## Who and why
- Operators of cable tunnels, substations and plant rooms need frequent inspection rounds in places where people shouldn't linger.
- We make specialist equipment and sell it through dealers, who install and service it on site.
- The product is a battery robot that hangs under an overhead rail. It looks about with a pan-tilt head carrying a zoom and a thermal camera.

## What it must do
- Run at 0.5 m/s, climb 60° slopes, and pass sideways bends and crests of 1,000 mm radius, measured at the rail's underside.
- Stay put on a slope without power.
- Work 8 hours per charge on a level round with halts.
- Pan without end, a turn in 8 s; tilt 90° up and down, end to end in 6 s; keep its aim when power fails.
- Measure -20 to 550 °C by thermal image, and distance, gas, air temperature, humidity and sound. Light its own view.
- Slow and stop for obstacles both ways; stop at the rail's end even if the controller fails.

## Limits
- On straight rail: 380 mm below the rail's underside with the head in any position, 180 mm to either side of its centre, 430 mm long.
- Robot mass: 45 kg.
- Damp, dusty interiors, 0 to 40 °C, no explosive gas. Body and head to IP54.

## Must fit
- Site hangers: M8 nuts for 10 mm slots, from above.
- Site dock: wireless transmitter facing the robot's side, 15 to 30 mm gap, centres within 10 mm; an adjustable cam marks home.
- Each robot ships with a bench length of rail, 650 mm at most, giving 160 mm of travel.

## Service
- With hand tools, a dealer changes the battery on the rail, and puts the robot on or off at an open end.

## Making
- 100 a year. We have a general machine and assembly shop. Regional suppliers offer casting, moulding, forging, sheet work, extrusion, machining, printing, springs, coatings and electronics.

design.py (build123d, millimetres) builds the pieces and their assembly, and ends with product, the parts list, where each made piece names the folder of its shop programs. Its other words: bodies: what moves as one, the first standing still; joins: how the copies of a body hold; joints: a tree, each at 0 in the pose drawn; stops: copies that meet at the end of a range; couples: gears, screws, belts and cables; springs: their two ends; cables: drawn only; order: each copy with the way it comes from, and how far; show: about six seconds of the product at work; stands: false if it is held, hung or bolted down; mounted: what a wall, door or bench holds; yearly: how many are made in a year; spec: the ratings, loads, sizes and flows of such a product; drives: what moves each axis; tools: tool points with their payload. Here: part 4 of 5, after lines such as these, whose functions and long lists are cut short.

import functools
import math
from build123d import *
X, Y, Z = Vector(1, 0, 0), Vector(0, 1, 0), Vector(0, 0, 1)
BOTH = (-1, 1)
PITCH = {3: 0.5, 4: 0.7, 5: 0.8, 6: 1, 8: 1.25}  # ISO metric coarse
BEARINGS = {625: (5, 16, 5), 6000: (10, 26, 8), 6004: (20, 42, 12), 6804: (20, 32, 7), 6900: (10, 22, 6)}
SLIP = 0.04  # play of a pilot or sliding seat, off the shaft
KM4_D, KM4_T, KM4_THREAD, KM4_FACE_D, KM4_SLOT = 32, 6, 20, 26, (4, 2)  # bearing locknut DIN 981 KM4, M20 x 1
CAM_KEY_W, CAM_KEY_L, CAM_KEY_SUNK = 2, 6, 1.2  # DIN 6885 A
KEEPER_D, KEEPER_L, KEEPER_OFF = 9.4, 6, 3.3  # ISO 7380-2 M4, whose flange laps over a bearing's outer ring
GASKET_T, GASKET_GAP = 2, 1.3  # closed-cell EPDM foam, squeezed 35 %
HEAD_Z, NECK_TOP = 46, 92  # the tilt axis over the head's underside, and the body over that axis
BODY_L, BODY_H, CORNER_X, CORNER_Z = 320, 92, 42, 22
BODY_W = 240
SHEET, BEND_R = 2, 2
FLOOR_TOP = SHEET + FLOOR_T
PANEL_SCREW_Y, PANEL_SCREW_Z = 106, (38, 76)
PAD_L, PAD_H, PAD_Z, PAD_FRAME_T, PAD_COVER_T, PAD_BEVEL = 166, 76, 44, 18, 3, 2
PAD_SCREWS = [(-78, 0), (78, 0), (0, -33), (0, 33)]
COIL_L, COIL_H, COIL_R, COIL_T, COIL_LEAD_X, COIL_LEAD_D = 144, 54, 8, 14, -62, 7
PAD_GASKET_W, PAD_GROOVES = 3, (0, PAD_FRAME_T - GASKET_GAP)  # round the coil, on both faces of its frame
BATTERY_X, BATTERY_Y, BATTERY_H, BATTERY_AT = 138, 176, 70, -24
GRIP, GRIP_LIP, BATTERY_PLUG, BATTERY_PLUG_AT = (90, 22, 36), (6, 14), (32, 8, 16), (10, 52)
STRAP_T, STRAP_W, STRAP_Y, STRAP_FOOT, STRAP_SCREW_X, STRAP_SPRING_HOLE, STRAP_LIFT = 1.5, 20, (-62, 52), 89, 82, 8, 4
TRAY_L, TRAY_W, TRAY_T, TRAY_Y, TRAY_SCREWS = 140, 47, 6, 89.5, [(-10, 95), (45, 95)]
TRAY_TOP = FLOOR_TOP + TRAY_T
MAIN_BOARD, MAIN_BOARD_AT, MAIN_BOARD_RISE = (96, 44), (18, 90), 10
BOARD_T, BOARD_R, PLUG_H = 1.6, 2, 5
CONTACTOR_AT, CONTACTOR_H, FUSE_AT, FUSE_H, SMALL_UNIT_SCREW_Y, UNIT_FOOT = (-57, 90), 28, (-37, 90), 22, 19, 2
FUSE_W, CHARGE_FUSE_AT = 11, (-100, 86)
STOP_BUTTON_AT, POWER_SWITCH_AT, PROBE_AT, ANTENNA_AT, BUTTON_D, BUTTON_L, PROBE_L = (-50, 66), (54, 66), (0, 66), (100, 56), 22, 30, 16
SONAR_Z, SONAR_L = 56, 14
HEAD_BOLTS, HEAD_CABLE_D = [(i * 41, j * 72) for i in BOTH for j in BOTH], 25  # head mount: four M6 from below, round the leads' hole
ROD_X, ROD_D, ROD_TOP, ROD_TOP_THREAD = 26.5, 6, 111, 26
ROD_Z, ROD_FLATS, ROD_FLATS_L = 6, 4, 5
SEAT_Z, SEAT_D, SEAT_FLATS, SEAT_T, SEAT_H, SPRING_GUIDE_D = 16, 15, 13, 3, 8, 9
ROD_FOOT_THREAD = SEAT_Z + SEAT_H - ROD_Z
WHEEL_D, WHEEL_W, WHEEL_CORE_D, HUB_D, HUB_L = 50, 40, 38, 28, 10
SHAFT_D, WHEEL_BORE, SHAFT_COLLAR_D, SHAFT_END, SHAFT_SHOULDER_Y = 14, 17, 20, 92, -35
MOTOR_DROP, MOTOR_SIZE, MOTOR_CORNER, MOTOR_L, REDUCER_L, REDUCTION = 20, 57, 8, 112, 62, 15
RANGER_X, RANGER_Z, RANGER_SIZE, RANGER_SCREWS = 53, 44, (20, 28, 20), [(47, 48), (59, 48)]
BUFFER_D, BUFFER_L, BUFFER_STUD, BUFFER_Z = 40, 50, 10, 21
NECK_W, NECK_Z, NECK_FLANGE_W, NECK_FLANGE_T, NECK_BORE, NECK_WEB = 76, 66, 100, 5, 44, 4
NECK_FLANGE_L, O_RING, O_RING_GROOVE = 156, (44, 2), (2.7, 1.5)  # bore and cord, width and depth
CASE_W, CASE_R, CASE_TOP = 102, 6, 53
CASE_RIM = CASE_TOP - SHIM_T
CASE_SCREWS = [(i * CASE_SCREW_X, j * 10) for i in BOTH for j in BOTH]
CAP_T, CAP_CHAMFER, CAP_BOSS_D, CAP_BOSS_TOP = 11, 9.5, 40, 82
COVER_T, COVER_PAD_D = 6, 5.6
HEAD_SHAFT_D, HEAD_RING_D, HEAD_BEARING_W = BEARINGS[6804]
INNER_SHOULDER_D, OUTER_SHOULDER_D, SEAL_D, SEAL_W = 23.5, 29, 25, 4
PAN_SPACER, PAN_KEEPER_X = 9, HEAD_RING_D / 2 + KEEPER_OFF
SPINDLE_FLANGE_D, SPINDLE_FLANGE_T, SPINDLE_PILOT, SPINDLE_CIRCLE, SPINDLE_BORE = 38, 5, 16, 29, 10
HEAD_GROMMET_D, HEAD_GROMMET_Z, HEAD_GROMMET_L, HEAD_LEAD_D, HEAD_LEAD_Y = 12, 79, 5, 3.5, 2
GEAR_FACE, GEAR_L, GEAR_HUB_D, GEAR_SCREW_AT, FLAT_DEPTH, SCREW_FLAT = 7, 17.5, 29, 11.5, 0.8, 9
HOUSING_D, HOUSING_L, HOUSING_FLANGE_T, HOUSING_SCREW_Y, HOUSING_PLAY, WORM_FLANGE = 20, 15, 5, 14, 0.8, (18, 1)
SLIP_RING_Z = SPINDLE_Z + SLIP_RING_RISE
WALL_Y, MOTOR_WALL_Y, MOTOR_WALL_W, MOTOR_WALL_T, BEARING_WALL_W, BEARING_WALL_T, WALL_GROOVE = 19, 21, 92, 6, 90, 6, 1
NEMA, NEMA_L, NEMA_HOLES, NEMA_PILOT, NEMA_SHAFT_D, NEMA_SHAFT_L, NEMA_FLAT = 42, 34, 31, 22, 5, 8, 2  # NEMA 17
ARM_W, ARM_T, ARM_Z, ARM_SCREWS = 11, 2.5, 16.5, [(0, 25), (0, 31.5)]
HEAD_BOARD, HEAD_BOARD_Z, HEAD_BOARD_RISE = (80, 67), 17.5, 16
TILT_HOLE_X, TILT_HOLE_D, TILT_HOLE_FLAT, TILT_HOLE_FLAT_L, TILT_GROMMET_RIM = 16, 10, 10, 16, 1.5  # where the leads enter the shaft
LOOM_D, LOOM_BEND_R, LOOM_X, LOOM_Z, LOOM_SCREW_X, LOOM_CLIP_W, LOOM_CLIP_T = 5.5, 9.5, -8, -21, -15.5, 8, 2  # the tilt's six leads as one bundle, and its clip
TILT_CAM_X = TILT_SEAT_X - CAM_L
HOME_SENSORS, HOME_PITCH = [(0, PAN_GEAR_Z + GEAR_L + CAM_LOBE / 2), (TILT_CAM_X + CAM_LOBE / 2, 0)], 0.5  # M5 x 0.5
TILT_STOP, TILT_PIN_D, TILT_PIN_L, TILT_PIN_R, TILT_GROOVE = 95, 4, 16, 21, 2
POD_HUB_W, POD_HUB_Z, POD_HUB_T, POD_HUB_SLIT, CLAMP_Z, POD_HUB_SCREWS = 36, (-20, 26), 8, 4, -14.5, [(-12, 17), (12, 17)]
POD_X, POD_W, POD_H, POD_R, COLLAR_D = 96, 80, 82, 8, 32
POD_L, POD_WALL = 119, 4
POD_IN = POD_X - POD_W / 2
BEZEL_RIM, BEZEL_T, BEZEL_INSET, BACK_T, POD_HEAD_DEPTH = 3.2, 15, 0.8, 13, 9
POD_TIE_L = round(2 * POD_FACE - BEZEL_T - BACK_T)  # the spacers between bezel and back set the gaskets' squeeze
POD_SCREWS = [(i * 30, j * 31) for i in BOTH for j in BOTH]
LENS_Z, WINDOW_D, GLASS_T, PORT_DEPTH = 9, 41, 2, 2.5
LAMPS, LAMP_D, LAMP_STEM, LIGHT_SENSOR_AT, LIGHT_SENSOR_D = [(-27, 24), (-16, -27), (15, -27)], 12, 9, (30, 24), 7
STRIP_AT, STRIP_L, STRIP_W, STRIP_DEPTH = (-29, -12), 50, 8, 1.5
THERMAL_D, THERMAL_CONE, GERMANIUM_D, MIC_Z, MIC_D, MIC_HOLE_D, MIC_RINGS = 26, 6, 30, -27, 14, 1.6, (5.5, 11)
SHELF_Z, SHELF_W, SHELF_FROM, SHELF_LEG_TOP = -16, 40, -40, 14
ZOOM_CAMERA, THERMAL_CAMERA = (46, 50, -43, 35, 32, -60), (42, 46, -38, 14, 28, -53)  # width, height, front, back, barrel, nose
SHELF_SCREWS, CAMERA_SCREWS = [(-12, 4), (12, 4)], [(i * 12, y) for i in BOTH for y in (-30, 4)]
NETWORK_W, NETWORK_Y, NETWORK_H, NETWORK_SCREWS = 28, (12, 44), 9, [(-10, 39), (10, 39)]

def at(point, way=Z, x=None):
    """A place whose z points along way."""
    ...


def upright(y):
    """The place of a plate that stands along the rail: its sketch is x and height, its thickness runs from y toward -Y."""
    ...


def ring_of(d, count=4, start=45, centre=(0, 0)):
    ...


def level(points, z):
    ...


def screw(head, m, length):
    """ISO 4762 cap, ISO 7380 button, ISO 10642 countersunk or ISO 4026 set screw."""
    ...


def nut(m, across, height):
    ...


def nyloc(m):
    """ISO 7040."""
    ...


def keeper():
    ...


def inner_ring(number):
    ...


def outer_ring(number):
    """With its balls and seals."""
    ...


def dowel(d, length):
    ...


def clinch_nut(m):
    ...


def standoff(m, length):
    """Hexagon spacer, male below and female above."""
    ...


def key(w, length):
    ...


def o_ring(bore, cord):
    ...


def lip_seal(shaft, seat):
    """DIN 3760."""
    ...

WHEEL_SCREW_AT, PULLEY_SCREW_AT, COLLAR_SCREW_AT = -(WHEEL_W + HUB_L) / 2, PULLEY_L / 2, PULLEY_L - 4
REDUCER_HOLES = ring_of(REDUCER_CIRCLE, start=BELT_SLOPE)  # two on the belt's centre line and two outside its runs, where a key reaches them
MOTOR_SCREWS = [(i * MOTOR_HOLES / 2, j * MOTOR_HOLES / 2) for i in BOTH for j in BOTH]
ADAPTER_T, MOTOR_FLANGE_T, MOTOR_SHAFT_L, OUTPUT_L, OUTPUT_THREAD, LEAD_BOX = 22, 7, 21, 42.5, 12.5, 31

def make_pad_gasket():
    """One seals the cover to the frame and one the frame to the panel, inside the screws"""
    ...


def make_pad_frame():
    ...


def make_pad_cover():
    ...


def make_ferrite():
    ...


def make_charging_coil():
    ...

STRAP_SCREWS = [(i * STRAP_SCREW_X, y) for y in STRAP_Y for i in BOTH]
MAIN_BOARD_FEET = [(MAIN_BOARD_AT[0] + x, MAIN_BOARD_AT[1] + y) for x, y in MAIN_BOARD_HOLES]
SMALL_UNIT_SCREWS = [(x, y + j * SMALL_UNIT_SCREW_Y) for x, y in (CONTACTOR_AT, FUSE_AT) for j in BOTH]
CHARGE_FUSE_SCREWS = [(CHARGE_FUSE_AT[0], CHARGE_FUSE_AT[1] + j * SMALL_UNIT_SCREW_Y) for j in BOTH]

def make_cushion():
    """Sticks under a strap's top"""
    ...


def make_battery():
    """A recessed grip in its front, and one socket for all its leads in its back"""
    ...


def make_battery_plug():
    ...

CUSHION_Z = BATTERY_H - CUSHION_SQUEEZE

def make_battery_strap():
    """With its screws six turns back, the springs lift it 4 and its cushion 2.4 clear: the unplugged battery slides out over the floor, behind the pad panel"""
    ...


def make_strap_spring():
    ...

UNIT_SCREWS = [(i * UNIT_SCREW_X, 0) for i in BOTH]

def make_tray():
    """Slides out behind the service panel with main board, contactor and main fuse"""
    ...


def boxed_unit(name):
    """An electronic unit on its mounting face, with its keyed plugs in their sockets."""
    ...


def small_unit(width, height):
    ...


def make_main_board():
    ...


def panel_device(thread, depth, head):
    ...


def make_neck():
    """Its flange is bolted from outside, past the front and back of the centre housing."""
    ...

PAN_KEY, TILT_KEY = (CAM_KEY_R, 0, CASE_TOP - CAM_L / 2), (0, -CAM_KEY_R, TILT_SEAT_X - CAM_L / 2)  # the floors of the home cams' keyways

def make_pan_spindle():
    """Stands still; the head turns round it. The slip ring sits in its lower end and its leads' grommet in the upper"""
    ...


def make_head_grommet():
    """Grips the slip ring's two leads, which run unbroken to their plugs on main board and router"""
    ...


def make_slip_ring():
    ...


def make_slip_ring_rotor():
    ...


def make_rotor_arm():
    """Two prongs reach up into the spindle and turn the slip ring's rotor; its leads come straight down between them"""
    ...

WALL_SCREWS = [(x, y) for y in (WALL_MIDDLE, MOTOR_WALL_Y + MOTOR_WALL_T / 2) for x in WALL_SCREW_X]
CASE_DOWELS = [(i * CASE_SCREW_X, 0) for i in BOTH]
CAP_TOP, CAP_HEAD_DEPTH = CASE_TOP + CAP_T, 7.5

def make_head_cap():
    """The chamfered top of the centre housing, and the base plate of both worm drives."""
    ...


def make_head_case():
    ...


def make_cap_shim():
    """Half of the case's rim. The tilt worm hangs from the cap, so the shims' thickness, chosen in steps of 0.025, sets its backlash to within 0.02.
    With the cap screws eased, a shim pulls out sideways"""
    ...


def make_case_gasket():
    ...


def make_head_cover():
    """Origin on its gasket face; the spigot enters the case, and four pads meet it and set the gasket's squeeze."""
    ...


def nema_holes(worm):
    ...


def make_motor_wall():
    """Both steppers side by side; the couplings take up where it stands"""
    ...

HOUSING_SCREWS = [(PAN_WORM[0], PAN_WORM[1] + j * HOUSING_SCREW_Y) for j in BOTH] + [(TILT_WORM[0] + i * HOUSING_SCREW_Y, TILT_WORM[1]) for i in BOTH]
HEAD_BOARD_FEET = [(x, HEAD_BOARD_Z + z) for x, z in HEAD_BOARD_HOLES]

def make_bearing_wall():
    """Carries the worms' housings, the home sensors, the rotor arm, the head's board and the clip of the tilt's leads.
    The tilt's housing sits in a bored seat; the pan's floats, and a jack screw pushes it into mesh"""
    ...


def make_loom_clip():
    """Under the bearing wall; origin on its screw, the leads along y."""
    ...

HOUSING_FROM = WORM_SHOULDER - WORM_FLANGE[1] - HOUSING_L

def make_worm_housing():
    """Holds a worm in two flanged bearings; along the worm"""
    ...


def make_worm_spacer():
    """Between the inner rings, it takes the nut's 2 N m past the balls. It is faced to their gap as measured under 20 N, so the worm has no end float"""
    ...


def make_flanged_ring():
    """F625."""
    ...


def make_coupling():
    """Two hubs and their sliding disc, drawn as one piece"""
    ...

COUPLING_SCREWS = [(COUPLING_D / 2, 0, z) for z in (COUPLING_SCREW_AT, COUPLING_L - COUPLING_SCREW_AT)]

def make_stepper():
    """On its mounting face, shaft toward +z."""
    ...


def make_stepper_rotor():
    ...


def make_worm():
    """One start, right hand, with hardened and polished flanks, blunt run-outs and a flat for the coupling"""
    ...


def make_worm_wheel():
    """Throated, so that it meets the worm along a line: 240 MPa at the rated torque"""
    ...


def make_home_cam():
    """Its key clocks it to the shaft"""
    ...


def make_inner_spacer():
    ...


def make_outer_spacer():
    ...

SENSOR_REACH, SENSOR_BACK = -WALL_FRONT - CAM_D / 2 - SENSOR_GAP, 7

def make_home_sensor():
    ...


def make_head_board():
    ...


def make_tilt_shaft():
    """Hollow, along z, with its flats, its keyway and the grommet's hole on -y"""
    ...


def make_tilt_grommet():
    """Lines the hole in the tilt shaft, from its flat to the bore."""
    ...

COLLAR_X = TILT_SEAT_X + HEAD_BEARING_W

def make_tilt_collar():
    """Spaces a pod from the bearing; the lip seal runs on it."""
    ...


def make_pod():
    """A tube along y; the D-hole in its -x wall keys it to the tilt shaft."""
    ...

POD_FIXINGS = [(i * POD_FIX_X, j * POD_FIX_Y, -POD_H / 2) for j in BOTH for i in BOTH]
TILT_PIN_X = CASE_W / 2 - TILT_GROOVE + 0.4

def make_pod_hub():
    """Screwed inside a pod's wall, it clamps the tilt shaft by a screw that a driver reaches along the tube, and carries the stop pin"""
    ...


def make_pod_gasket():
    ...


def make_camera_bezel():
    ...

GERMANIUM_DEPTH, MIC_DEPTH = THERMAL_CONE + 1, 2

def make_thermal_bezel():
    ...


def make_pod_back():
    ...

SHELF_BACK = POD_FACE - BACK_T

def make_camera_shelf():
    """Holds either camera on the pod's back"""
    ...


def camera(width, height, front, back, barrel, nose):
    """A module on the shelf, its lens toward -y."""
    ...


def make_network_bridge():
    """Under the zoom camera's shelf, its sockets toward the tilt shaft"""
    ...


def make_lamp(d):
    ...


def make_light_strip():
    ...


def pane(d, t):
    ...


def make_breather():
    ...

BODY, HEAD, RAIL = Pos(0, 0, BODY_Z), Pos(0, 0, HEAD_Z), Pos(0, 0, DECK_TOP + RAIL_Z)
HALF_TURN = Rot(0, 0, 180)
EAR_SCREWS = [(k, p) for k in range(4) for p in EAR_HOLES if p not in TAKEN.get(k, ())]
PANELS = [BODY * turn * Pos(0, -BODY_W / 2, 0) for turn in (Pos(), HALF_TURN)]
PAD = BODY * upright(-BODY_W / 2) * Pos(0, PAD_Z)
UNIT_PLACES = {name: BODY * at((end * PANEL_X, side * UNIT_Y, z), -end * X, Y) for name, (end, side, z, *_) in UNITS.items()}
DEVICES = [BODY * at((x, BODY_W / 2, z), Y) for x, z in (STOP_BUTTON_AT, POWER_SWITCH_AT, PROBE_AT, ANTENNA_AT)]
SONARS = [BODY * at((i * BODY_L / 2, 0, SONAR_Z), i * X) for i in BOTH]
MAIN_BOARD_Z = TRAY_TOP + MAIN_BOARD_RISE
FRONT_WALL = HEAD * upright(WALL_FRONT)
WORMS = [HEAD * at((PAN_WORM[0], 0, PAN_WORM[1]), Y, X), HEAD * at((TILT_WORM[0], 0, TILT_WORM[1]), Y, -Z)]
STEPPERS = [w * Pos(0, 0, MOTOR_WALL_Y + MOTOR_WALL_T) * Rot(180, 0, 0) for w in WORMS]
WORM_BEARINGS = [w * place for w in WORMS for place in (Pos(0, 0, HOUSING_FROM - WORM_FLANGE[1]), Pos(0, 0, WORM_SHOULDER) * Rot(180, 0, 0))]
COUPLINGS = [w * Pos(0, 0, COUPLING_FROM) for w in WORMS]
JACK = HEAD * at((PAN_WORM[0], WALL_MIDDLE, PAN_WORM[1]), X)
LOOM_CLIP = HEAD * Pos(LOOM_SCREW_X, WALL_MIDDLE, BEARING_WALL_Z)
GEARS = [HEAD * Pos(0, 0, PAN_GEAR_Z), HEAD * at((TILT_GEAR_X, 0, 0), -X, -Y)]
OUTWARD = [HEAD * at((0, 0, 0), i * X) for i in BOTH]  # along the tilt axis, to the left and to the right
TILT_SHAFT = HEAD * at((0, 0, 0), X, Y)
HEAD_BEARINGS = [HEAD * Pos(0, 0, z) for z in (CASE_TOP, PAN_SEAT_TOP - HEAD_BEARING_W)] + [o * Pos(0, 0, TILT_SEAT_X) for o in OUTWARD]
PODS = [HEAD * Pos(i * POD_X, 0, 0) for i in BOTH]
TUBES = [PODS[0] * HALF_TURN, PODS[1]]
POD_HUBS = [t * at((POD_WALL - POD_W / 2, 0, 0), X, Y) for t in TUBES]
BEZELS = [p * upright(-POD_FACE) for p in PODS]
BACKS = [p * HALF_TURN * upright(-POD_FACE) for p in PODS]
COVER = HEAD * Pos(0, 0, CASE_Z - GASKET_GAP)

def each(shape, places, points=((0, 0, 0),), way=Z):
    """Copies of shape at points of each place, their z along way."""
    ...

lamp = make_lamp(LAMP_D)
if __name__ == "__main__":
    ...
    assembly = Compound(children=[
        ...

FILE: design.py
        *[p * at((i * BODY_L / 2, BODY_W / 2 - PANEL_SCREW_Y, z), i * X) * screw("button", 4, 8) for p in PANELS for i in BOTH for z in PANEL_SCREW_Z],  # Panel screw
        PAD * make_pad_frame(),  # Pad frame-1
        *each(make_pad_gasket(), [PAD], [(0, 0, z + (GASKET_GAP - GASKET_T) / 2) for z in PAD_GROOVES]),  # Pad gasket
        PAD * Pos(0, 0, PAD_FRAME_T - COIL_T) * make_ferrite(),  # Coil ferrite-1
        PAD * Pos(0, 0, PAD_FRAME_T - COIL_T) * make_charging_coil(),  # Charging coil-1
        PAD * Pos(0, 0, PAD_FRAME_T) * make_pad_cover(),  # Pad cover-1
        *each(clinch_nut(3), [PAD], level(PAD_SCREWS, -SHEET), -Z),  # Pad nut
        *each(screw("button", 3, 25), [PAD], level(PAD_SCREWS, PAD_FRAME_T + PAD_COVER_T)),  # Pad screw
        *each(make_cushion(), [BODY], [(0, y, FLOOR_TOP + CUSHION_Z) for y in STRAP_Y]),  # Cushion
        BODY * Pos(0, BATTERY_AT, FLOOR_TOP) * make_battery(),  # Battery-1
        BODY * at((BATTERY_PLUG_AT[0], BATTERY_AT + BATTERY_Y / 2, BATTERY_PLUG_AT[1]), Y, X) * make_battery_plug(),  # Battery plug-1
        *each(make_battery_strap(), [BODY], [(0, y, FLOOR_TOP) for y in STRAP_Y]),  # Battery strap

        *each(clinch_nut(4), [BODY], level(STRAP_SCREWS, FLOOR_TOP + STRAP_T)),  # Strap nut
        *each(make_strap_spring(), [BODY], level(STRAP_SCREWS, SHEET)),  # Strap spring
        *each(screw("button", 4, 16), [BODY], level(STRAP_SCREWS, 0), -Z),  # Strap screw
        UNIT_PLACES["servo"] * boxed_unit("servo"),  # Servo driver-1
        UNIT_PLACES["charger"] * boxed_unit("charger"),  # Charger-1
        UNIT_PLACES["computer"] * boxed_unit("computer"),  # Computer-1
        UNIT_PLACES["router"] * boxed_unit("router"),  # Router-1
        UNIT_PLACES["converter"] * boxed_unit("converter"),  # Converter-1
        *each(screw("button", 4, 8), UNIT_PLACES.values(), level(UNIT_SCREWS, -SHEET), -Z),  # Unit screw
        BODY * Pos(0, 0, FLOOR_TOP) * make_tray(),  # Tray-1
        *each(screw("button", 4, 12), [BODY], level(TRAY_SCREWS, 0), -Z),  # Tray screw
        BODY * Pos(*CONTACTOR_AT, TRAY_TOP) * small_unit(24, CONTACTOR_H),  # Contactor-1
        BODY * Pos(*FUSE_AT, TRAY_TOP) * small_unit(FUSE_W, FUSE_H),  # Main fuse-1
        BODY * Pos(*CHARGE_FUSE_AT, FLOOR_TOP) * small_unit(FUSE_W, FUSE_H),  # Charge fuse-1
        *each(screw("button", 3, 6), [BODY], level(CHARGE_FUSE_SCREWS, FLOOR_TOP + UNIT_FOOT)),  # Holder screw
        *each(screw("button", 3, 6), [BODY], level(SMALL_UNIT_SCREWS, TRAY_TOP + UNIT_FOOT)),  # Contactor screw
        *each(standoff(3, MAIN_BOARD_RISE), [BODY], level(MAIN_BOARD_FEET, TRAY_TOP)),  # Board leg
        BODY * Pos(*MAIN_BOARD_AT, MAIN_BOARD_Z) * make_main_board(),  # Main board-1
        *each(screw("button", 3, 6), [BODY * Pos(*p, MAIN_BOARD_Z) for p in MAIN_BOARD_FEET] + [FRONT_WALL * Pos(*p, HEAD_BOARD_RISE) for p in HEAD_BOARD_FEET], [(0, 0, BOARD_T)]),  # Board screw
        DEVICES[0] * panel_device(BUTTON_D, BUTTON_L, [(27, 0, 3), (18, 3, 10), (34, 10, 20)]),  # Stop button-1
        DEVICES[1] * panel_device(BUTTON_D, BUTTON_L, [(27, 0, 3), (17, 3, 6)]),  # Power switch-1
        DEVICES[2] * panel_device(BUTTON_D, PROBE_L, [(27, 0, 3), (14, 3, 18), (18, 18, 40)]),  # Air sensor-1
        DEVICES[3] * panel_device(12, 12, [(40, 0, 12)]),  # Antenna-1
        *each(panel_device(BUTTON_D, SONAR_L, [(27, 0, 3)]), SONARS),  # Sonar
        *each(nut(BUTTON_D, 26, 3), DEVICES[:3] + SONARS, [(0, 0, -SHEET)], -Z),  # Button nut
        *each(nut(12, 18, 6), DEVICES[3:], [(0, 0, -SHEET)], -Z),  # Antenna nut

        HEAD * make_neck(),  # Neck-1
        HEAD * Pos(0, 0, NECK_TOP - O_RING_GROOVE[1] / 2) * o_ring(*O_RING),  # Neck seal-1
        *each(screw("button", 6, 12), [HEAD], level(HEAD_BOLTS, NECK_TOP - NECK_FLANGE_T), -Z),  # Head bolt
        HEAD * make_pan_spindle(),  # Pan spindle-1
        *each(screw("sunk", 4, 8), [HEAD], level(ring_of(SPINDLE_CIRCLE), NECK_TOP)),  # Spindle screw
        HEAD * Pos(0, 0, HEAD_GROMMET_Z) * make_head_grommet(),  # Head grommet-1
        HEAD * Pos(0, 0, SLIP_RING_Z) * make_slip_ring(),  # Slip ring-1
        HEAD * Pos(0, 0, SLIP_RING_Z) * make_slip_ring_rotor(),  # Slip ring rotor-1
        HEAD * make_head_cap(),  # Head cap-1
        *each(inner_ring(6804), HEAD_BEARINGS),  # Head bearing inner
        *each(outer_ring(6804), HEAD_BEARINGS),  # Head bearing outer
        *each(lip_seal(SEAL_D, HEAD_RING_D), [HEAD * Pos(0, 0, CAP_BOSS_TOP - SEAL_W)] + [o * Pos(0, 0, CASE_W / 2 - SEAL_W) for o in OUTWARD]),  # Lip seal
        HEAD * Pos(0, 0, CASE_TOP + HEAD_BEARING_W) * make_inner_spacer(),  # Inner spacer-1
        HEAD * Pos(0, 0, CASE_TOP + HEAD_BEARING_W) * make_outer_spacer(),  # Outer spacer-1
        *each(make_home_cam(), [GEARS[0] * Pos(0, 0, GEAR_L), HEAD * at((TILT_CAM_X, 0, 0), X, -Z)]),  # Home cam
        *each(key(CAM_KEY_W, CAM_KEY_L), [HEAD * at(PAN_KEY, X, Y), TILT_SHAFT * at(TILT_KEY, -Y, X)]),  # Cam key
        *each(keeper(), [HEAD], [(i * PAN_KEEPER_X, 0, CASE_TOP) for i in BOTH], -Z),  # Pan keeper
        *each(make_worm_wheel(), GEARS),  # Worm wheel
        *each(screw("set", 4, 5), GEARS, [(0, FLAT_DEPTH - HEAD_SHAFT_D / 2 - 5, GEAR_SCREW_AT)], -Y),  # Wheel set screw
        *each(make_worm(), WORMS),  # Worm
        *each(make_coupling(), COUPLINGS),  # Coupling
        *each(screw("set", 3, 4), COUPLINGS, [(NEMA_FLAT + 4, 0, z) for _, _, z in COUPLING_SCREWS], X),  # Coupling screw
        *each(make_worm_housing(), WORMS),  # Worm housing
        *each(inner_ring(625), WORM_BEARINGS),  # Worm bearing inner
        *each(make_flanged_ring(), WORM_BEARINGS),  # Worm bearing outer
        *each(make_worm_spacer(), WORM_BEARINGS[::2], [(0, 0, BEARINGS[625][2])]),  # Worm spacer
        *each(nyloc(5), WORMS, [(0, 0, HOUSING_FROM - WORM_FLANGE[1])], -Z),  # Worm nut
        *each(screw("cap", 3, 10), [FRONT_WALL], level(HOUSING_SCREWS, HOUSING_FLANGE_T)),  # Housing screw
        JACK * Pos(0, 0, (HOUSING_D - SLIP) / 2 + 10) * screw("set", 3, 10),  # Jack screw-1
        HEAD * upright(-WALL_Y) * make_bearing_wall(),  # Bearing wall-1
        LOOM_CLIP * make_loom_clip(),  # Loom clip-1
        LOOM_CLIP * at((0, 0, -LOOM_CLIP_T), -Z) * screw("button", 3, 8),  # Loom screw-1
        HEAD * upright(MOTOR_WALL_Y + MOTOR_WALL_T) * make_motor_wall(),  # Motor wall-1
        *each(screw("sunk", 3, 16), [HEAD], level(WALL_SCREWS, CAP_TOP)),  # Wall screw
        *each(make_stepper(), STEPPERS),  # Stepper
        *each(make_stepper_rotor(), STEPPERS),  # Stepper rotor
        *each(screw("sunk", 3, 10), STEPPERS, level(nema_holes((0, 0)), MOTOR_WALL_T)),  # Stepper screw
        *each(make_home_sensor(), [FRONT_WALL], HOME_SENSORS),  # Home sensor
        HEAD * make_rotor_arm(),  # Rotor arm-1
        *each(screw("button", 3, 8), [FRONT_WALL], level(ARM_SCREWS, ARM_T)),  # Arm screw
        *each(standoff(3, HEAD_BOARD_RISE), [FRONT_WALL], HEAD_BOARD_FEET),  # Head board leg
        FRONT_WALL * Pos(0, HEAD_BOARD_Z, HEAD_BOARD_RISE) * make_head_board(),  # Head board-1
        HEAD * make_head_case(),  # Head case-1
        *each(dowel(3, 10), [HEAD], level(CASE_DOWELS, CASE_RIM - 6)),  # Case dowel
        *each(make_cap_shim(), [HEAD * HALF_TURN, HEAD], [(0, 0, CASE_RIM)]),  # Cap shim
        *each(screw("cap", 3, 10), [HEAD], level(CASE_SCREWS, CAP_TOP - CAP_HEAD_DEPTH)),  # Cap screw
        COVER * Pos(0, 0, (GASKET_GAP - GASKET_T) / 2) * make_case_gasket(),  # Case gasket-1
        COVER * make_head_cover(),  # Head cover-1
        *each(screw("sunk", 3, 12), [COVER], level(CASE_SCREWS, -COVER_T), -Z),  # Cover screw
        TILT_SHAFT * make_tilt_shaft(),  # Tilt shaft-1
        HEAD * at((TILT_HOLE_X, 0, -TILT_HOLE_FLAT), -Z) * make_tilt_grommet(),  # Tilt grommet-1
        *each(make_tilt_collar(), OUTWARD, [(0, 0, COLLAR_X)]),  # Tilt collar
        *each(make_pod(), TUBES),  # Pod
        *each(make_pod_hub(), POD_HUBS),  # Pod hub
        *each(screw("sunk", 4, 12), POD_HUBS, level(POD_HUB_SCREWS, -POD_WALL), -Z),  # Pod hub screw
        *each(screw("cap", 4, 30), POD_HUBS, [(POD_HUB_W / 2, CLAMP_Z, POD_HUB_T / 2)], X),  # Clamp screw
        *each(dowel(TILT_PIN_D, TILT_PIN_L), POD_HUBS, [(0, TILT_PIN_R, TILT_PIN_X - POD_IN - POD_WALL)]),  # Tilt pin
        *each(make_breather(), PODS, [(0, 0, POD_H / 2)]),  # Breather
        *each(make_pod_gasket(), BEZELS + BACKS, [(0, 0, -BEZEL_RIM - (GASKET_GAP + GASKET_T) / 2)]),  # Pod gasket
        BEZELS[0] * make_camera_bezel(),  # Camera bezel-1
        BEZELS[0] * Pos(0, LENS_Z, -PORT_DEPTH) * pane(WINDOW_D - 1, GLASS_T),  # Camera window-1
        *each(lamp, BEZELS[:1], LAMPS[::2]),  # Lamp
        BEZELS[0] * Pos(*LAMPS[1]) * lamp,  # Warm lamp-1
        BEZELS[0] * Pos(*LIGHT_SENSOR_AT) * make_lamp(LIGHT_SENSOR_D),  # Light sensor-1
        BEZELS[0] * Pos(*STRIP_AT) * make_light_strip(),  # Light strip-1
        BEZELS[1] * make_thermal_bezel(),  # Thermal bezel-1
        BEZELS[1] * Pos(0, LENS_Z, -GERMANIUM_DEPTH - GLASS_T) * pane(GERMANIUM_D, GLASS_T),  # Thermal window-1
        BEZELS[1] * Pos(0, MIC_Z, -MIC_DEPTH - 5) * pane(MIC_D - 0.3, 5),  # Microphone-1
        *each(make_pod_back(), BACKS),  # Pod back
        *each(standoff(4, POD_TIE_L), BEZELS, level(POD_SCREWS, -BEZEL_T), -Z),  # Pod tie
        *each(screw("cap", 4, 10), BACKS, level(POD_SCREWS, -POD_HEAD_DEPTH)),  # Pod screw
        *each(screw("sunk", 3, 10), PODS, POD_FIXINGS, -Z),  # Pod floor screw
        *each(make_camera_shelf(), PODS),  # Camera shelf
        *each(screw("button", 3, 8), PODS, [(x, SHELF_BACK - SHEET, z) for x, z in SHELF_SCREWS], -Y),  # Shelf screw
        PODS[0] * camera(*ZOOM_CAMERA),  # Zoom camera-1
        PODS[1] * camera(*THERMAL_CAMERA),  # Thermal camera-1
        *each(screw("button", 3, 6), PODS, level(CAMERA_SCREWS, SHELF_Z - SHEET), -Z),  # Camera screw
        PODS[0] * make_network_bridge(),  # Network bridge-1
        *each(screw("button", 3, 6), PODS[:1], level(NETWORK_SCREWS, SHELF_Z)),  # Network screw
    ])


# ================================================================ the product
def copies(name, *numbers):
    return [f"{name}-{n}" for n in numbers]


def share(name, k, count=1):
    """The k-th lot (from 0) of count copies."""
    return copies(name, *range(k * count + 1, (k + 1) * count + 1))


def ones(*names, k=0):
    return [f"{name}-{k + 1}" for name in names]


def point(place, x=0, y=0, z=0):
    return [round(v, 3) for v in (place * Pos(x, y, z)).position]


def made(name, material, finish, **more):
    return {name: {"folder": name.lower().replace(" ", "_"), "material": material, "finish": finish, **more}}


def bought(what, *names, **more):
    return {name: {"bought": what, **more} for name in names}


def unit(name, what, finish, material, grams, *threads):
    return {name: {"bought": what, "finish": finish, "material": material, "grams": grams, **({"threads": sum(threads, [])} if threads else {})}}


def thread(m, points, way, length, male=False, pitch=None):
    return [{"male": male, "d": m, "pitch": pitch or PITCH[m], "from": list(p), "to": list(Vector(p) + way * length)} for p in points]


def put(names, way=None, travel=60):
    return {"put": [names] if isinstance(names, str) else names, **({"from": list(way), "travel": travel} if way else {})}


def fit(name, steps, way, travel=120):
    """Builds a group aside, and puts it in."""
    return [{"group": name, "steps": steps}, put("@" + name, way, travel)]


def bearing(name, k):
    return ones(name + " inner", name + " outer", k=k)


def hinge(name, on, moves, place, axis, **more):
    return {"name": name, "type": "hinge", "on": on, "moves": moves, "at": point(place), "axis": list(axis), **more}


STEEL, SHAFT_STEEL, SHEET_STEEL, STAINLESS = "mild steel S235", "steel C45", "steel DC01", "stainless steel 303"
ALLOY_STEEL, ALU, EXTRUDED, ALU_SHEET, FOAM = "alloy steel 42CrMo4", "aluminium 6061-T6", "aluminium 6063-T6", "aluminium 5052-H32", "foam"
BRIGHT = "stainless steel"
BLACK, BLACKENED, RED, WHITE, DARK = "#202226 paint", "blackened steel", "#93303f paint", "#f3f3f0 paint", "#3d3b47 paint"
REDUCER_NAME = "two-stage planetary reducer NEMA 23 15:1, 18 N m, 14 mm keyed shaft for 900 N radial load, lip seal"
MOTOR_NAME = "brushless servo motor 24 V 250 W 3000 rpm, NEMA 23 flange, with 1 N m spring-applied brake and encoder"
STEPPER_NAME = "stepper motor NEMA 17 x 34, 1.3 A, 0.28 N m, 8 mm long shaft"
ENCODER_NAME = "hollow-shaft encoder 42 mm, 14 mm bore, 1024 lines, 5 V, with spring tether"
SWITCH_NAME = "roller-lever limit switch, 5 A"
RING_NAME = "capsule slip ring 12.4 mm, 12 circuits of 2 A"
WORM_BEARING_NAME = "flanged ball bearing F625-2RS, 5 x 16 x 5"
COIL_NAME = "wireless charging receiver coil 100 W on ferrite, potted"
WHEEL_NAME, ROLLER_NAME, GUIDE_NAME = "polyurethane drive wheel 50 x 40, 95 Shore A, 17 mm keyed bore", "crowned polyurethane roller 32 x 26, 75 Shore D, with seats for 6900 bearings", "polyurethane-coated ball bearing 5 x 26 x 11"
ORIGIN = [(0, 0, 0)]
CAMERA_THREADS = thread(3, level(CAMERA_SCREWS, SHELF_Z), Z, 5.5)
UNIT_THREADS = thread(4, level(UNIT_SCREWS, 0), Z, 7)

PIECES = {
    **made("Rail", EXTRUDED, "anodised aluminium"),
    **made("End stop", ALU, "aluminium"),
    **made("End flag", STEEL, "zinc steel"),
    **made("Bogie base", "structural steel S355", BLACKENED),
    **made("Pivot", SHAFT_STEEL, BLACKENED),
    **made("Side plate", STEEL, BLACKENED),
    **made("Spring rod", ALLOY_STEEL, "zinc steel", threads=thread(6, ORIGIN, Z, ROD_FOOT_THREAD, True) + thread(6, [(0, 0, ROD_TOP - ROD_Z)], -Z, ROD_TOP_THREAD, True)),
    **made("Spring seat", STEEL, "zinc steel", threads=thread(6, ORIGIN, Z, SEAT_H)),
    **made("Rod bush", "phosphor bronze", "bronze"),
    **made("Float bush", "phosphor bronze", "bronze"),
    **made("Drive spring", "spring steel", "zinc steel"),
    **made("Main spring", "spring steel", "zinc steel"),
    **made("Rebound spring", "spring steel", "zinc steel"),
    **made("Load axle", ALLOY_STEEL, BLACKENED),
    **made("Roller spacer", STEEL, BLACKENED),
    **made("Guide bracket", STEEL, BLACKENED),
    **made("Cheek", STEEL, BLACKENED),
    **made("Tie", STEEL, BLACKENED),
    **made("Tie spacer", STEEL, BLACKENED),
    **made("Lead clip", "PA12", "black plastic"),
    **made("Wheel shaft", ALLOY_STEEL, "zinc steel"),
    **made("Motor plate", STEEL, BLACKENED),
    **made("Tension bar", STEEL, BLACKENED),
    **made("Encoder plate", STEEL, BLACKENED),
    **made("Belt guard", "PA12", "black plastic"),
    **made("Pulley guard", "PA12", "black plastic"),
    **made("Switch plate", ALU, "aluminium"),
    **made("Ranger bracket", SHEET_STEEL, BLACK),
    **made("Deck", STEEL, BLACK),
    **made("Lid", SHEET_STEEL, BLACK),
    **made("Lid gasket", FOAM, "black rubber"),
    **made("Swivel cup", STEEL, "zinc steel"),
    **made("Pivot spacer", STEEL, BLACKENED),
    **made("Cup spacer", STEEL, BLACKENED),
    **made("Post", STEEL, "zinc steel"),
    **made("Tub", SHEET_STEEL, BLACK),
    **made("Floor", STEEL, "zinc steel"),
    **made("Pad panel", SHEET_STEEL, RED),
    **made("Service panel", SHEET_STEEL, RED),
    **made("Panel gasket", FOAM, "black rubber"),
    **made("Pad frame", "acetal (POM)", "#8a2c40 plastic"),
    **made("Pad gasket", FOAM, "black rubber"),
    **made("Pad cover", "acetal (POM)", "#33332f plastic"),
    **made("Cushion", FOAM, "black rubber"),
    **made("Battery strap", SHEET_STEEL, "zinc steel"),
    **made("Strap spring", "spring steel", "zinc steel"),
    **made("Tray", STEEL, "zinc steel"),
    **made("Main board", "FR4", "green"),
    **made("Neck", ALU, WHITE),
    **made("Pan spindle", STAINLESS, "stainless steel"),
    **made("Head cap", ALU, WHITE),
    **made("Inner spacer", STAINLESS, "stainless steel"),
    **made("Outer spacer", STAINLESS, "stainless steel"),
    **made("Home cam", STEEL, "zinc steel"),
    **made("Worm", ALLOY_STEEL, "steel"),
    **made("Worm housing", ALU, "aluminium"),
    **made("Worm spacer", STAINLESS, "stainless steel"),
    **made("Bearing wall", ALU, "aluminium"),
    **made("Motor wall", ALU, "aluminium"),
    **made("Rotor arm", "PA12", "black plastic"),
    **made("Head board", "FR4", "green"),
    **made("Head case", EXTRUDED, WHITE),
    **made("Cap shim", "stainless steel 304", "stainless steel"),
    **made("Case gasket", FOAM, "grey rubber"),
    **made("Head cover", ALU, WHITE),
    **made("Tilt shaft", STAINLESS, "stainless steel"),
    **made("Tilt collar", STAINLESS, BLACKENED),
    **made("Pod", EXTRUDED, WHITE),
    **made("Pod hub", ALU, "aluminium"),
    **made("Pod gasket", FOAM, "grey rubber"),
    **made("Camera bezel", ALU, DARK),
    **made("Thermal bezel", ALU, DARK),
    **made("Pod back", ALU, WHITE),
    **made("Camera shelf", ALU_SHEET, "aluminium"),

    **bought("ISO4762 M3x10", "Cap screw", finish=BRIGHT),
    **bought("ISO4762 M3x10", "Housing screw"),
    **bought("ISO4762 M3x25", "Switch screw", finish=BRIGHT),
    **bought("ISO4762 M3x55", "Guard screw", finish=BRIGHT),
    **bought("ISO4762 M4x10", "Foot screw", "Pod screw", finish=BRIGHT),
    **bought("ISO4762 M4x16", "Motor screw", "Reducer screw"),
    **bought("ISO4762 M4x30", "Clamp screw"),
    **bought("ISO4762 M5x16", "Cup screw"),
    **bought("ISO4762 M6x16", "Tie screw", "Stop screw"),
    **bought("ISO7380 M3x6", "Contactor screw", "Holder screw", "Board screw", "Tether screw", "Camera screw", "Network screw"),
    **bought("ISO7380 M3x8", "Ranger screw", "Clip screw", "Lug screw", "Loom screw", "Arm screw", "Shelf screw", finish=BRIGHT),
    **bought("ISO10642 M3x10", "Stepper screw", "Pod floor screw", finish=BRIGHT),
    **bought("ISO7380 M3x10", "Ear screw", finish=BRIGHT),
    **bought("ISO7380 M3x12", "Ranger bracket screw", finish=BRIGHT),
    **bought("ISO7380 M3x20", "End sensor screw", finish=BRIGHT),
    **bought("ISO7380 M3x25", "Pad screw", finish=BRIGHT),
    **bought("ISO7380 M4x8", "Panel screw", "Unit screw", "Flag screw"),
    **bought("ISO7380 M4x12", "Tray screw"),
    **bought("ISO7380 M4x16", "Strap screw"),
    **bought("ISO7380 M5x12", "Pulley screw"),
    **bought("ISO7380 M5x20", "Floor screw"),
    **bought("ISO7380 M5x30", "Guide bolt", finish=BRIGHT),
    **bought("ISO7380 M6x10", "Roller screw"),
    **bought("ISO7380 M6x12", "Head bolt", finish=BRIGHT),
    **bought("ISO7380 M8x16", "Axle screw", finish=BRIGHT),
    **bought("ISO10642 M3x12", "Cover screw", finish=BRIGHT),
    **bought("ISO10642 M3x14", "Switch plate screw"),
    **bought("ISO10642 M3x16", "Wall screw"),
    **bought("ISO10642 M4x8", "Spindle screw"),
    **bought("ISO10642 M4x12", "Pod hub screw", finish=BRIGHT),
    **bought("ISO10642 M5x16", "Pivot screw", "Leg screw"),
    **bought("ISO10642 M5x20", "Deck screw"),
    **bought("ISO10642 M5x25", "End stop screw"),
    **bought("ISO4026 M3x4", "Coupling screw"),
    **bought("ISO4026 M3x10", "Jack screw"),
    **bought("ISO4026 M4x5", "Wheel set screw", "Hub screw"),
    **bought("ISO4026 M4x12", "Tension screw", finish=BRIGHT),
    **bought("ISO10642 M4x16", "Bond screw", finish=BRIGHT),
    **bought("ISO4032 M4", "Bond nut"),
    **bought("ISO7040 M5", "Guide nut", "Worm nut"),
    **bought("ISO7040 M6", "Rod nut"),
    **bought("ISO4035 M12", "Antenna nut"),
    **bought("ISO7089 M6", "Roller washer"),
    **bought("ISO2338 3x10", "Case dowel"),
    **bought("ISO2338 4x16", "Tilt pin"),
    **bought("ORING 44x2", "Neck seal"),
    **bought("ORING 52x2.5", "Cup seal"),
    **bought("CLINCH M3", "Pad nut"),
    **bought("CLINCH M4", "Panel nut", "Strap nut"),
    **bought("BEARING 6000", "Wheel bearing inner", "Wheel bearing outer"),
    **bought("BEARING 6004", "Swivel bearing inner", "Swivel bearing outer"),
    **bought("BEARING 6900", "Roller bearing inner", "Roller bearing outer"),
    **bought("BEARING 6804", "Head bearing inner", "Head bearing outer"),

    **unit("Buffer", "cellular polyurethane buffer 40 x 50, 30 J, with M8 x 10 stud", "black rubber", "rubber", 45, thread(8, ORIGIN, -Z, BUFFER_STUD, True)),
    **bought("flanged button screw ISO 7380-2 M4 x 6", "Cup keeper", "Pan keeper", finish="steel", material="steel", grams=1.2, threads=thread(4, ORIGIN, -Z, KEEPER_L, True)),
    **unit("Axle washer", "washer ISO 7093 M8, 24 x 2", "stainless steel", "stainless steel", 6),
    **unit("Locknut", "bearing locknut DIN 981 KM4, M20 x 1", "steel", "steel", 20, thread(KM4_THREAD, ORIGIN, -Z, KM4_T, pitch=1)),
    **unit("Tab washer", "tab washer DIN 5406 MB4", "steel", "steel", 4),
    **unit("Key", "parallel key DIN 6885 A 5 x 5 x 20", "steel", "steel", 4),
    **unit("Cam key", "parallel key DIN 6885 A 2 x 2 x 6", "steel", "steel", 0.2),
    **unit("Cable tie", "cable tie 100 x 2.5", "black plastic", "PA6", 0.2),
    **unit("Lip seal", "rotary shaft lip seal 25 x 32 x 4 NBR", "black rubber", "rubber NBR", 3),
    **unit("Swivel seal", "rotary shaft lip seal 40 x 47 x 4 NBR", "black rubber", "rubber NBR", 4),
    **unit("Motor grommet", "rubber grommet 20 for a 10 mm wall, slit, for five cables", "black rubber", "rubber EPDM", 4),
    **unit("Sensor grommet", "rubber grommet 20 for a 10 mm wall, slit, for four cables", "black rubber", "rubber EPDM", 5),
    **unit("Head grommet", "rubber grommet insert 12 x 5, slit, for two cables", "black rubber", "rubber EPDM", 0.6),
    **unit("Tilt grommet", "rubber grommet 10 for a 4 mm wall, slit, 5.5 bore", "black rubber", "rubber EPDM", 0.5),
    **unit("Loom clip", "cable P-clip 5.5, M3", "black plastic", "PA6", 0.4),
    **unit("Deck plug", "rubber blanking plug 14 x 10", "black rubber", "rubber EPDM", 2.5),
    **unit("Pod tie", "hexagon spacer M4 x 100, male and female", "aluminium", "aluminium", 11, thread(4, ORIGIN, -Z, 5, True), thread(4, [(0, 0, POD_TIE_L)], -Z, 7.5)),
    **unit("Board leg", "hexagon spacer M3 x 10, male and female", "brass", "brass", 2, thread(3, ORIGIN, -Z, 5, True), thread(3, [(0, 0, MAIN_BOARD_RISE)], -Z, 7.5)),
    **unit("Head board leg", "hexagon spacer M3 x 16, male and female", "brass", "brass", 3, thread(3, ORIGIN, -Z, 5, True), thread(3, [(0, 0, HEAD_BOARD_RISE)], -Z, 7.5)),
    **unit("Button nut", "panel nut M22 x 1", "brass", "brass", 5, thread(BUTTON_D, ORIGIN, Z, 3, pitch=1)),
    **unit("Roller core", ROLLER_NAME, BLACKENED, "steel", 42),
    **unit("Roller tread", ROLLER_NAME, "#35302c plastic", "polyurethane", 8),
    **unit("Guide roller ring", GUIDE_NAME, "steel", "steel", 4),
    **unit("Guide roller tyre", GUIDE_NAME, "black plastic", "polyurethane", 12),
    **unit("Wheel core", WHEEL_NAME, BLACKENED, "steel", 315, thread(4, [(0, -HUB_D / 2, WHEEL_SCREW_AT)], Y, 5.5)),
    **unit("Wheel tread", WHEEL_NAME, "black plastic", "polyurethane", 40),
    **unit("Pulley", "timing pulley GT3 5MGT, 26 teeth, 30 wide, no flanges, 14 mm keyed bore", BLACKENED, "steel", 225, thread(4, [(0, -SHAFT_D / 2, PULLEY_SCREW_AT)], -Y, 11)),
    **unit("Flanged pulley", "timing pulley GT3 5MGT, 26 teeth, 30 wide, two flanges, 14 mm keyed bore", BLACKENED, "steel", 235),
    **unit("Pulley washer", "washer ISO 7094 M5, 18 x 2", "zinc steel", "steel", 4),
    **unit("Belt", "timing belt GT3 285-5MGT-25", "black rubber", "rubber CR", 28),
    **unit("Reducer", REDUCER_NAME, BLACK, "steel", 760, thread(4, level(REDUCER_HOLES, 0), -Z, 11), thread(4, level(MOTOR_SCREWS, -REDUCER_L), Z, 12)),
    **unit("Reducer output", REDUCER_NAME, "steel", "steel", 260, thread(5, [(0, 0, OUTPUT_L)], -Z, OUTPUT_THREAD)),
    **unit("Reducer input", REDUCER_NAME, "steel", "steel", 75),
    **unit("Drive motor", MOTOR_NAME, BLACK, "aluminium", 1150),
    **unit("Drive rotor", MOTOR_NAME, "steel", "steel", 290),
    **unit("Encoder", ENCODER_NAME, BLACK, "aluminium", 80),
    **bought(ENCODER_NAME, "Encoder tether", finish="stainless steel", material="stainless steel", grams=2, flexible=True),
    **unit("Encoder hub", ENCODER_NAME, "steel", "steel", 50, thread(4, [(0, -HUB_D / 2, COLLAR_SCREW_AT)], Y, 7)),
    **unit("Tag reader", "RFID tag reader 13.56 MHz, 5 V, serial", "#3f6fae plastic", "PBT", 15),
    **unit("End sensor", "inductive proximity sensor 16 x 10 x 35, 5 mm range, 24 V, normally closed", "#e0b020 plastic", "PBT", 12),
    **unit("Limit switch", SWITCH_NAME, "#5a7fd0 plastic", "PBT", 45),
    **unit("Limit switch head", SWITCH_NAME, "zinc steel", "zinc", 60),
    **unit("Laser ranger", "laser distance sensor 12 m, 5 V, serial", "black plastic", "PC", 20, thread(3, level(RANGER_SCREWS, 0), -Z, 7)),
    **unit("Coil ferrite", COIL_NAME, "dark grey", "ferrite", 260),
    **unit("Charging coil", COIL_NAME, "copper", "copper", 130),
    **unit("Battery", "lithium-ion battery pack 7S8P 25.2 V 27 Ah 680 Wh, with BMS protection, balancing and thermistor", "#2a56a8 plastic", "steel", 3700),
    **unit("Battery plug", "keyed plug, two poles of 30 A", "#e0b020 plastic", "PA6", 12),
    **unit("Servo driver", "servo driver 20 to 60 V, 15 A, 35 A peak, RS-485, with two overtravel inputs", "#30343a paint", "aluminium", 220, UNIT_THREADS),
    **unit("Converter", "DC-DC converter 24 V to 12 V 60 W", "aluminium", "aluminium", 130, UNIT_THREADS),
    **unit("Charger", "wireless charging rectifier and charger 29.4 V 3.4 A", "aluminium", "aluminium", 170, UNIT_THREADS),
    **unit("Computer", "fanless computer 12 V 12 W", "#30343a paint", "aluminium", 240, UNIT_THREADS),
    **unit("Router", "Wi-Fi router and Ethernet switch 12 V 3 W", "#d8d8d4 paint", "steel", 110, UNIT_THREADS),
    **unit("Air sensor", "gas, temperature and humidity probe M22 with sintered cap, 12 V 1 W, RS-485", "#d8d8d4 plastic", "ABS", 90, thread(BUTTON_D, ORIGIN, -Z, 14, True, 1)),
    **unit("Sonar", "ultrasonic obstacle sensor M22, 0.2 to 3 m, 80 degree beam, 5 V, pulse output", "black plastic", "ABS", 15, thread(BUTTON_D, ORIGIN, -Z, 12, True, 1)),
    **unit("Contactor", "DC contactor 40 A, coil 24 V 1.8 W", "black plastic", "PBT", 45),
    **unit("Main fuse", "two-way holder with mini blade fuses 20 A and 5 A", "#c03a20 plastic", "PA6", 15),
    **unit("Charge fuse", "holder with mini blade fuse 5 A", "#c03a20 plastic", "PA6", 12),

    **unit("Stop button", "emergency stop button 22 mm, latching, 2 NC 3 A", "#c81e14 plastic", "PC", 40, thread(BUTTON_D, ORIGIN, -Z, 14, True, 1)),
    **unit("Power switch", "two-pole latching power switch 22 mm, 36 V 20 A", "stainless steel", "stainless steel", 35, thread(BUTTON_D, ORIGIN, -Z, 14, True, 1)),
    **unit("Antenna", "Wi-Fi puck antenna 40 mm with M12 stud", "black plastic", "ASA", 30, thread(12, ORIGIN, -Z, 12, True, 1.75)),
    **unit("Slip ring", RING_NAME, "black plastic", "PC", 6),
    **unit("Slip ring rotor", RING_NAME, "brass", "brass", 4),
    **unit("Stepper", STEPPER_NAME, "#2c2c2e paint", "steel", 175, thread(3, level(nema_holes((0, 0)), 0), -Z, 4.5)),
    **unit("Stepper rotor", STEPPER_NAME, "steel", "steel", 50),
    **unit("Coupling", "Oldham coupling 12.7 x 16, 5 mm bores, 0.5 N m", "aluminium", "aluminium", 5, thread(3, COUPLING_SCREWS, -X, 3.8)),
    **unit("Worm bearing inner", WORM_BEARING_NAME, "steel", "steel", 1.5),
    **unit("Worm bearing outer", WORM_BEARING_NAME, "steel", "steel", 4),
    **unit("Worm wheel", "throated worm wheel CuSn12, module 1, 34 teeth, right hand, 20 mm bore", "bronze", "phosphor bronze", 65, thread(4, [(0, -GEAR_HUB_D / 2, GEAR_SCREW_AT)], Y, 4.5)),
    **unit("Home sensor", "inductive home sensor M5 x 0.5, 1.5 mm range, 5 V", "stainless steel", "stainless steel", 3, thread(5, ORIGIN, -Z, SENSOR_REACH, True, HOME_PITCH)),
    **unit("Breather", "membrane breather plug M6", "#c9c9c4 plastic", "PA6", 1, thread(6, ORIGIN, -Z, POD_WALL, True)),
    **unit("Camera window", "coated glass window 40 x 2", "clear", "glass", 6),
    **unit("Thermal window", "germanium window 30 x 2, coated", "#c5dc9a paint", "germanium", 8),
    **unit("Lamp", "LED lamp with 12 mm lens, white, 12 V 1 W", "#f0f0f0 plastic", "PC", 1),
    **unit("Warm lamp", "LED lamp with 12 mm lens, warm white, 12 V 1 W", "#ece3a8 plastic", "PC", 1),
    **unit("Light sensor", "ambient light sensor with 7 mm lens", "#f0f0f0 plastic", "PC", 1),
    **unit("Light strip", "LED light bar 50 x 8, 12 V 1 W", "#f0f0f0 plastic", "PC", 2),
    **unit("Microphone", "electret microphone capsule in a sealed holder 13.7 x 5", "aluminium", "aluminium", 1),
    **unit("Zoom camera", "network zoom camera module, 2 megapixel, 12 V 4 W", "#17191a plastic", "PC", 240, CAMERA_THREADS),
    **unit("Thermal camera", "radiometric network thermal camera core, -20 to 550 C, 12 V 2 W", "#2c2c2e paint", "aluminium", 130, CAMERA_THREADS),
    **unit("Network bridge", "three-port 100 Mbit Ethernet bridge module, 12 V 0.5 W", "#30343a paint", "aluminium", 12, thread(3, level(NETWORK_SCREWS, SHELF_Z - SHEET), -Z, 5.5)),
}

KINDS = ("driven", "idle")
PRESSING = share("Drive spring", 0, 4) + share("Main spring", 0, 4)  # one on each rod
SIDE_NAMES = [f"{kind} {side}" for kind in KINDS for side in ("near", "far")]


def ear_screws(k):
    return [f"Ear screw-{n + 1}" for n, (side, _) in enumerate(EAR_SCREWS) if side == k]


def lots(k, **counts):
    return [c for name, count in counts.items() for c in share(name.replace("_", " "), k, count)]


BODIES = {
    "rail": ["Rail-1"],
    "carriage": ones("Deck", "Lid", "Lid gasket", "Bond screw", "Bond nut", "Tub", "Floor", "Pad panel", "Service panel", "Pad frame", "Coil ferrite", "Charging coil", "Pad cover", "Battery", "Battery plug", "Tray", "Servo driver",
                     "Converter", "Charger", "Computer", "Router", "Air sensor", "Contactor", "Main fuse", "Charge fuse", "Main board", "Stop button", "Power switch", "Antenna", "Antenna nut",
                     "Motor grommet", "Sensor grommet", "Neck", "Neck seal", "Pan spindle", "Head grommet", "Slip ring", "Inner spacer", "Cam key", "Home cam", "Worm wheel", "Wheel set screw") + ones("Locknut", "Tab washer", k=2)
    + lots(0, Swivel_cup=2, Cup_seal=2, Swivel_seal=2, Deck_plug=4, Cup_screw=8, Swivel_bearing_outer=4, Cup_spacer=2, Cup_keeper=4, Post=4, Deck_screw=4, Floor_screw=4, Panel_nut=8, Panel_screw=8, Pad_nut=4, Pad_screw=4,
           Cushion=2, Battery_strap=2, Strap_nut=4, Strap_spring=4, Strap_screw=4, Panel_gasket=2, Pad_gasket=2, Holder_screw=2, Sonar=2, Tray_screw=2, Unit_screw=10, Contactor_screw=4, Board_leg=4, Board_screw=4, Button_nut=5, Head_bolt=4,
           Spindle_screw=4, Head_bearing_inner=2),
    **{f"{kind} bogie": lots(k, Bogie_base=1, Stop_screw=1, Pivot=1, Pivot_screw=4, Side_plate=2, Foot_screw=4, Leg_screw=4, Spring_rod=4, Rod_nut=4, Spring_seat=4, Rebound_spring=4,
                             Load_axle=2, Axle_washer=2, Axle_screw=2, Roller_bearing_inner=4, Roller_spacer=2, Roller_washer=2, Roller_screw=2, Guide_bracket=4, Guide_roller_ring=4, Guide_bolt=4,
                             Guide_nut=4, End_sensor=1, End_sensor_screw=2, Swivel_bearing_inner=2, Pivot_spacer=1, Tab_washer=1, Locknut=1) + PRESSING[4 * k:4 * k + 4] + ear_screws(2 * k) + ear_screws(2 * k + 1) + extra
       for k, (kind, extra) in enumerate(zip(KINDS, ([], lots(0, Switch_plate=1, Switch_plate_screw=4, Limit_switch=1, Limit_switch_head=1, Switch_screw=2, Ranger_bracket=1,
                                                              Ranger_bracket_screw=2, Laser_ranger=1, Ranger_screw=2))))},
    **{f"{kind} carrier": lots(k, Cheek=2, Rod_bush=2, Float_bush=2, Wheel_bearing_outer=2, Tie=2, Tie_spacer=2, Tie_screw=4) + extra
       for k, (kind, extra) in enumerate(zip(KINDS, (lots(0, Motor_plate=1, Reducer=1, Reducer_screw=4, Drive_motor=1, Motor_screw=4, Belt=1, Belt_guard=1, Tag_reader=1, Guard_screw=2,
                                                          Tension_bar=1, Tension_screw=2, Pulley_guard=1, Lug_screw=2, Lead_clip=1, Clip_screw=2, Cable_tie=1),
                                                     lots(0, Encoder_plate=1, Encoder=1, Encoder_tether=1, Tether_screw=2) + copies("Cable tie", 2, 3))))},
    **{f"{kind} wheel": lots(k, Wheel_shaft=1, Key=2, Wheel_core=1, Wheel_tread=1, Wheel_bearing_inner=2, Hub_screw=1) + extra
       for k, (kind, extra) in enumerate(zip(KINDS, (["Pulley-1", "Hub screw-3"], ["Encoder hub-1", "Hub screw-4"])))},
    "reducer output": ones("Reducer output", "Flanged pulley", "Pulley washer", "Pulley screw"),
    "drive rotor": ["Drive rotor-1", "Reducer input-1"],
    **{f"{side} roller": lots(k, Roller_core=1, Roller_tread=1, Roller_bearing_outer=2) for k, side in enumerate(SIDE_NAMES)},
    **{f"guide roller {k + 1}": share("Guide roller tyre", k) for k in range(8)},
    "head": ones("Head cap", "Slip ring rotor", "Outer spacer", "Bearing wall", "Motor wall", "Rotor arm", "Head board", "Head case", "Case gasket", "Head cover", "Jack screw", "Loom clip", "Loom screw")
    + lots(0, Head_bearing_outer=4, Lip_seal=3, Pan_keeper=2, Worm_housing=2, Worm_bearing_outer=4, Housing_screw=4, Cap_shim=2, Wall_screw=8, Stepper=2, Stepper_screw=8, Home_sensor=2,
           Arm_screw=2, Head_board_leg=4, Case_dowel=2, Cap_screw=4, Cover_screw=4) + lots(1, Board_screw=4),
    **{f"{axis} worm": lots(k, Worm=1, Coupling=1, Coupling_screw=2, Worm_bearing_inner=2, Worm_spacer=1, Worm_nut=1, Stepper_rotor=1) for k, axis in enumerate(("pan", "tilt"))},
    "pods": ones("Tilt shaft", "Tilt grommet", "Camera bezel", "Camera window", "Warm lamp", "Light sensor", "Light strip", "Thermal bezel", "Thermal window", "Microphone", "Zoom camera", "Thermal camera", "Network bridge")
    + lots(0, Tilt_collar=2, Pod=2, Pod_hub=2, Pod_hub_screw=4, Clamp_screw=2, Tilt_pin=2, Breather=2, Pod_gasket=4, Lamp=2, Pod_back=2, Pod_tie=8, Pod_screw=8, Pod_floor_screw=8, Camera_shelf=2,
           Shelf_screw=4, Camera_screw=8, Network_screw=2) + lots(1, Worm_wheel=1, Wheel_set_screw=1, Cam_key=1, Home_cam=1, Head_bearing_inner=2),
}
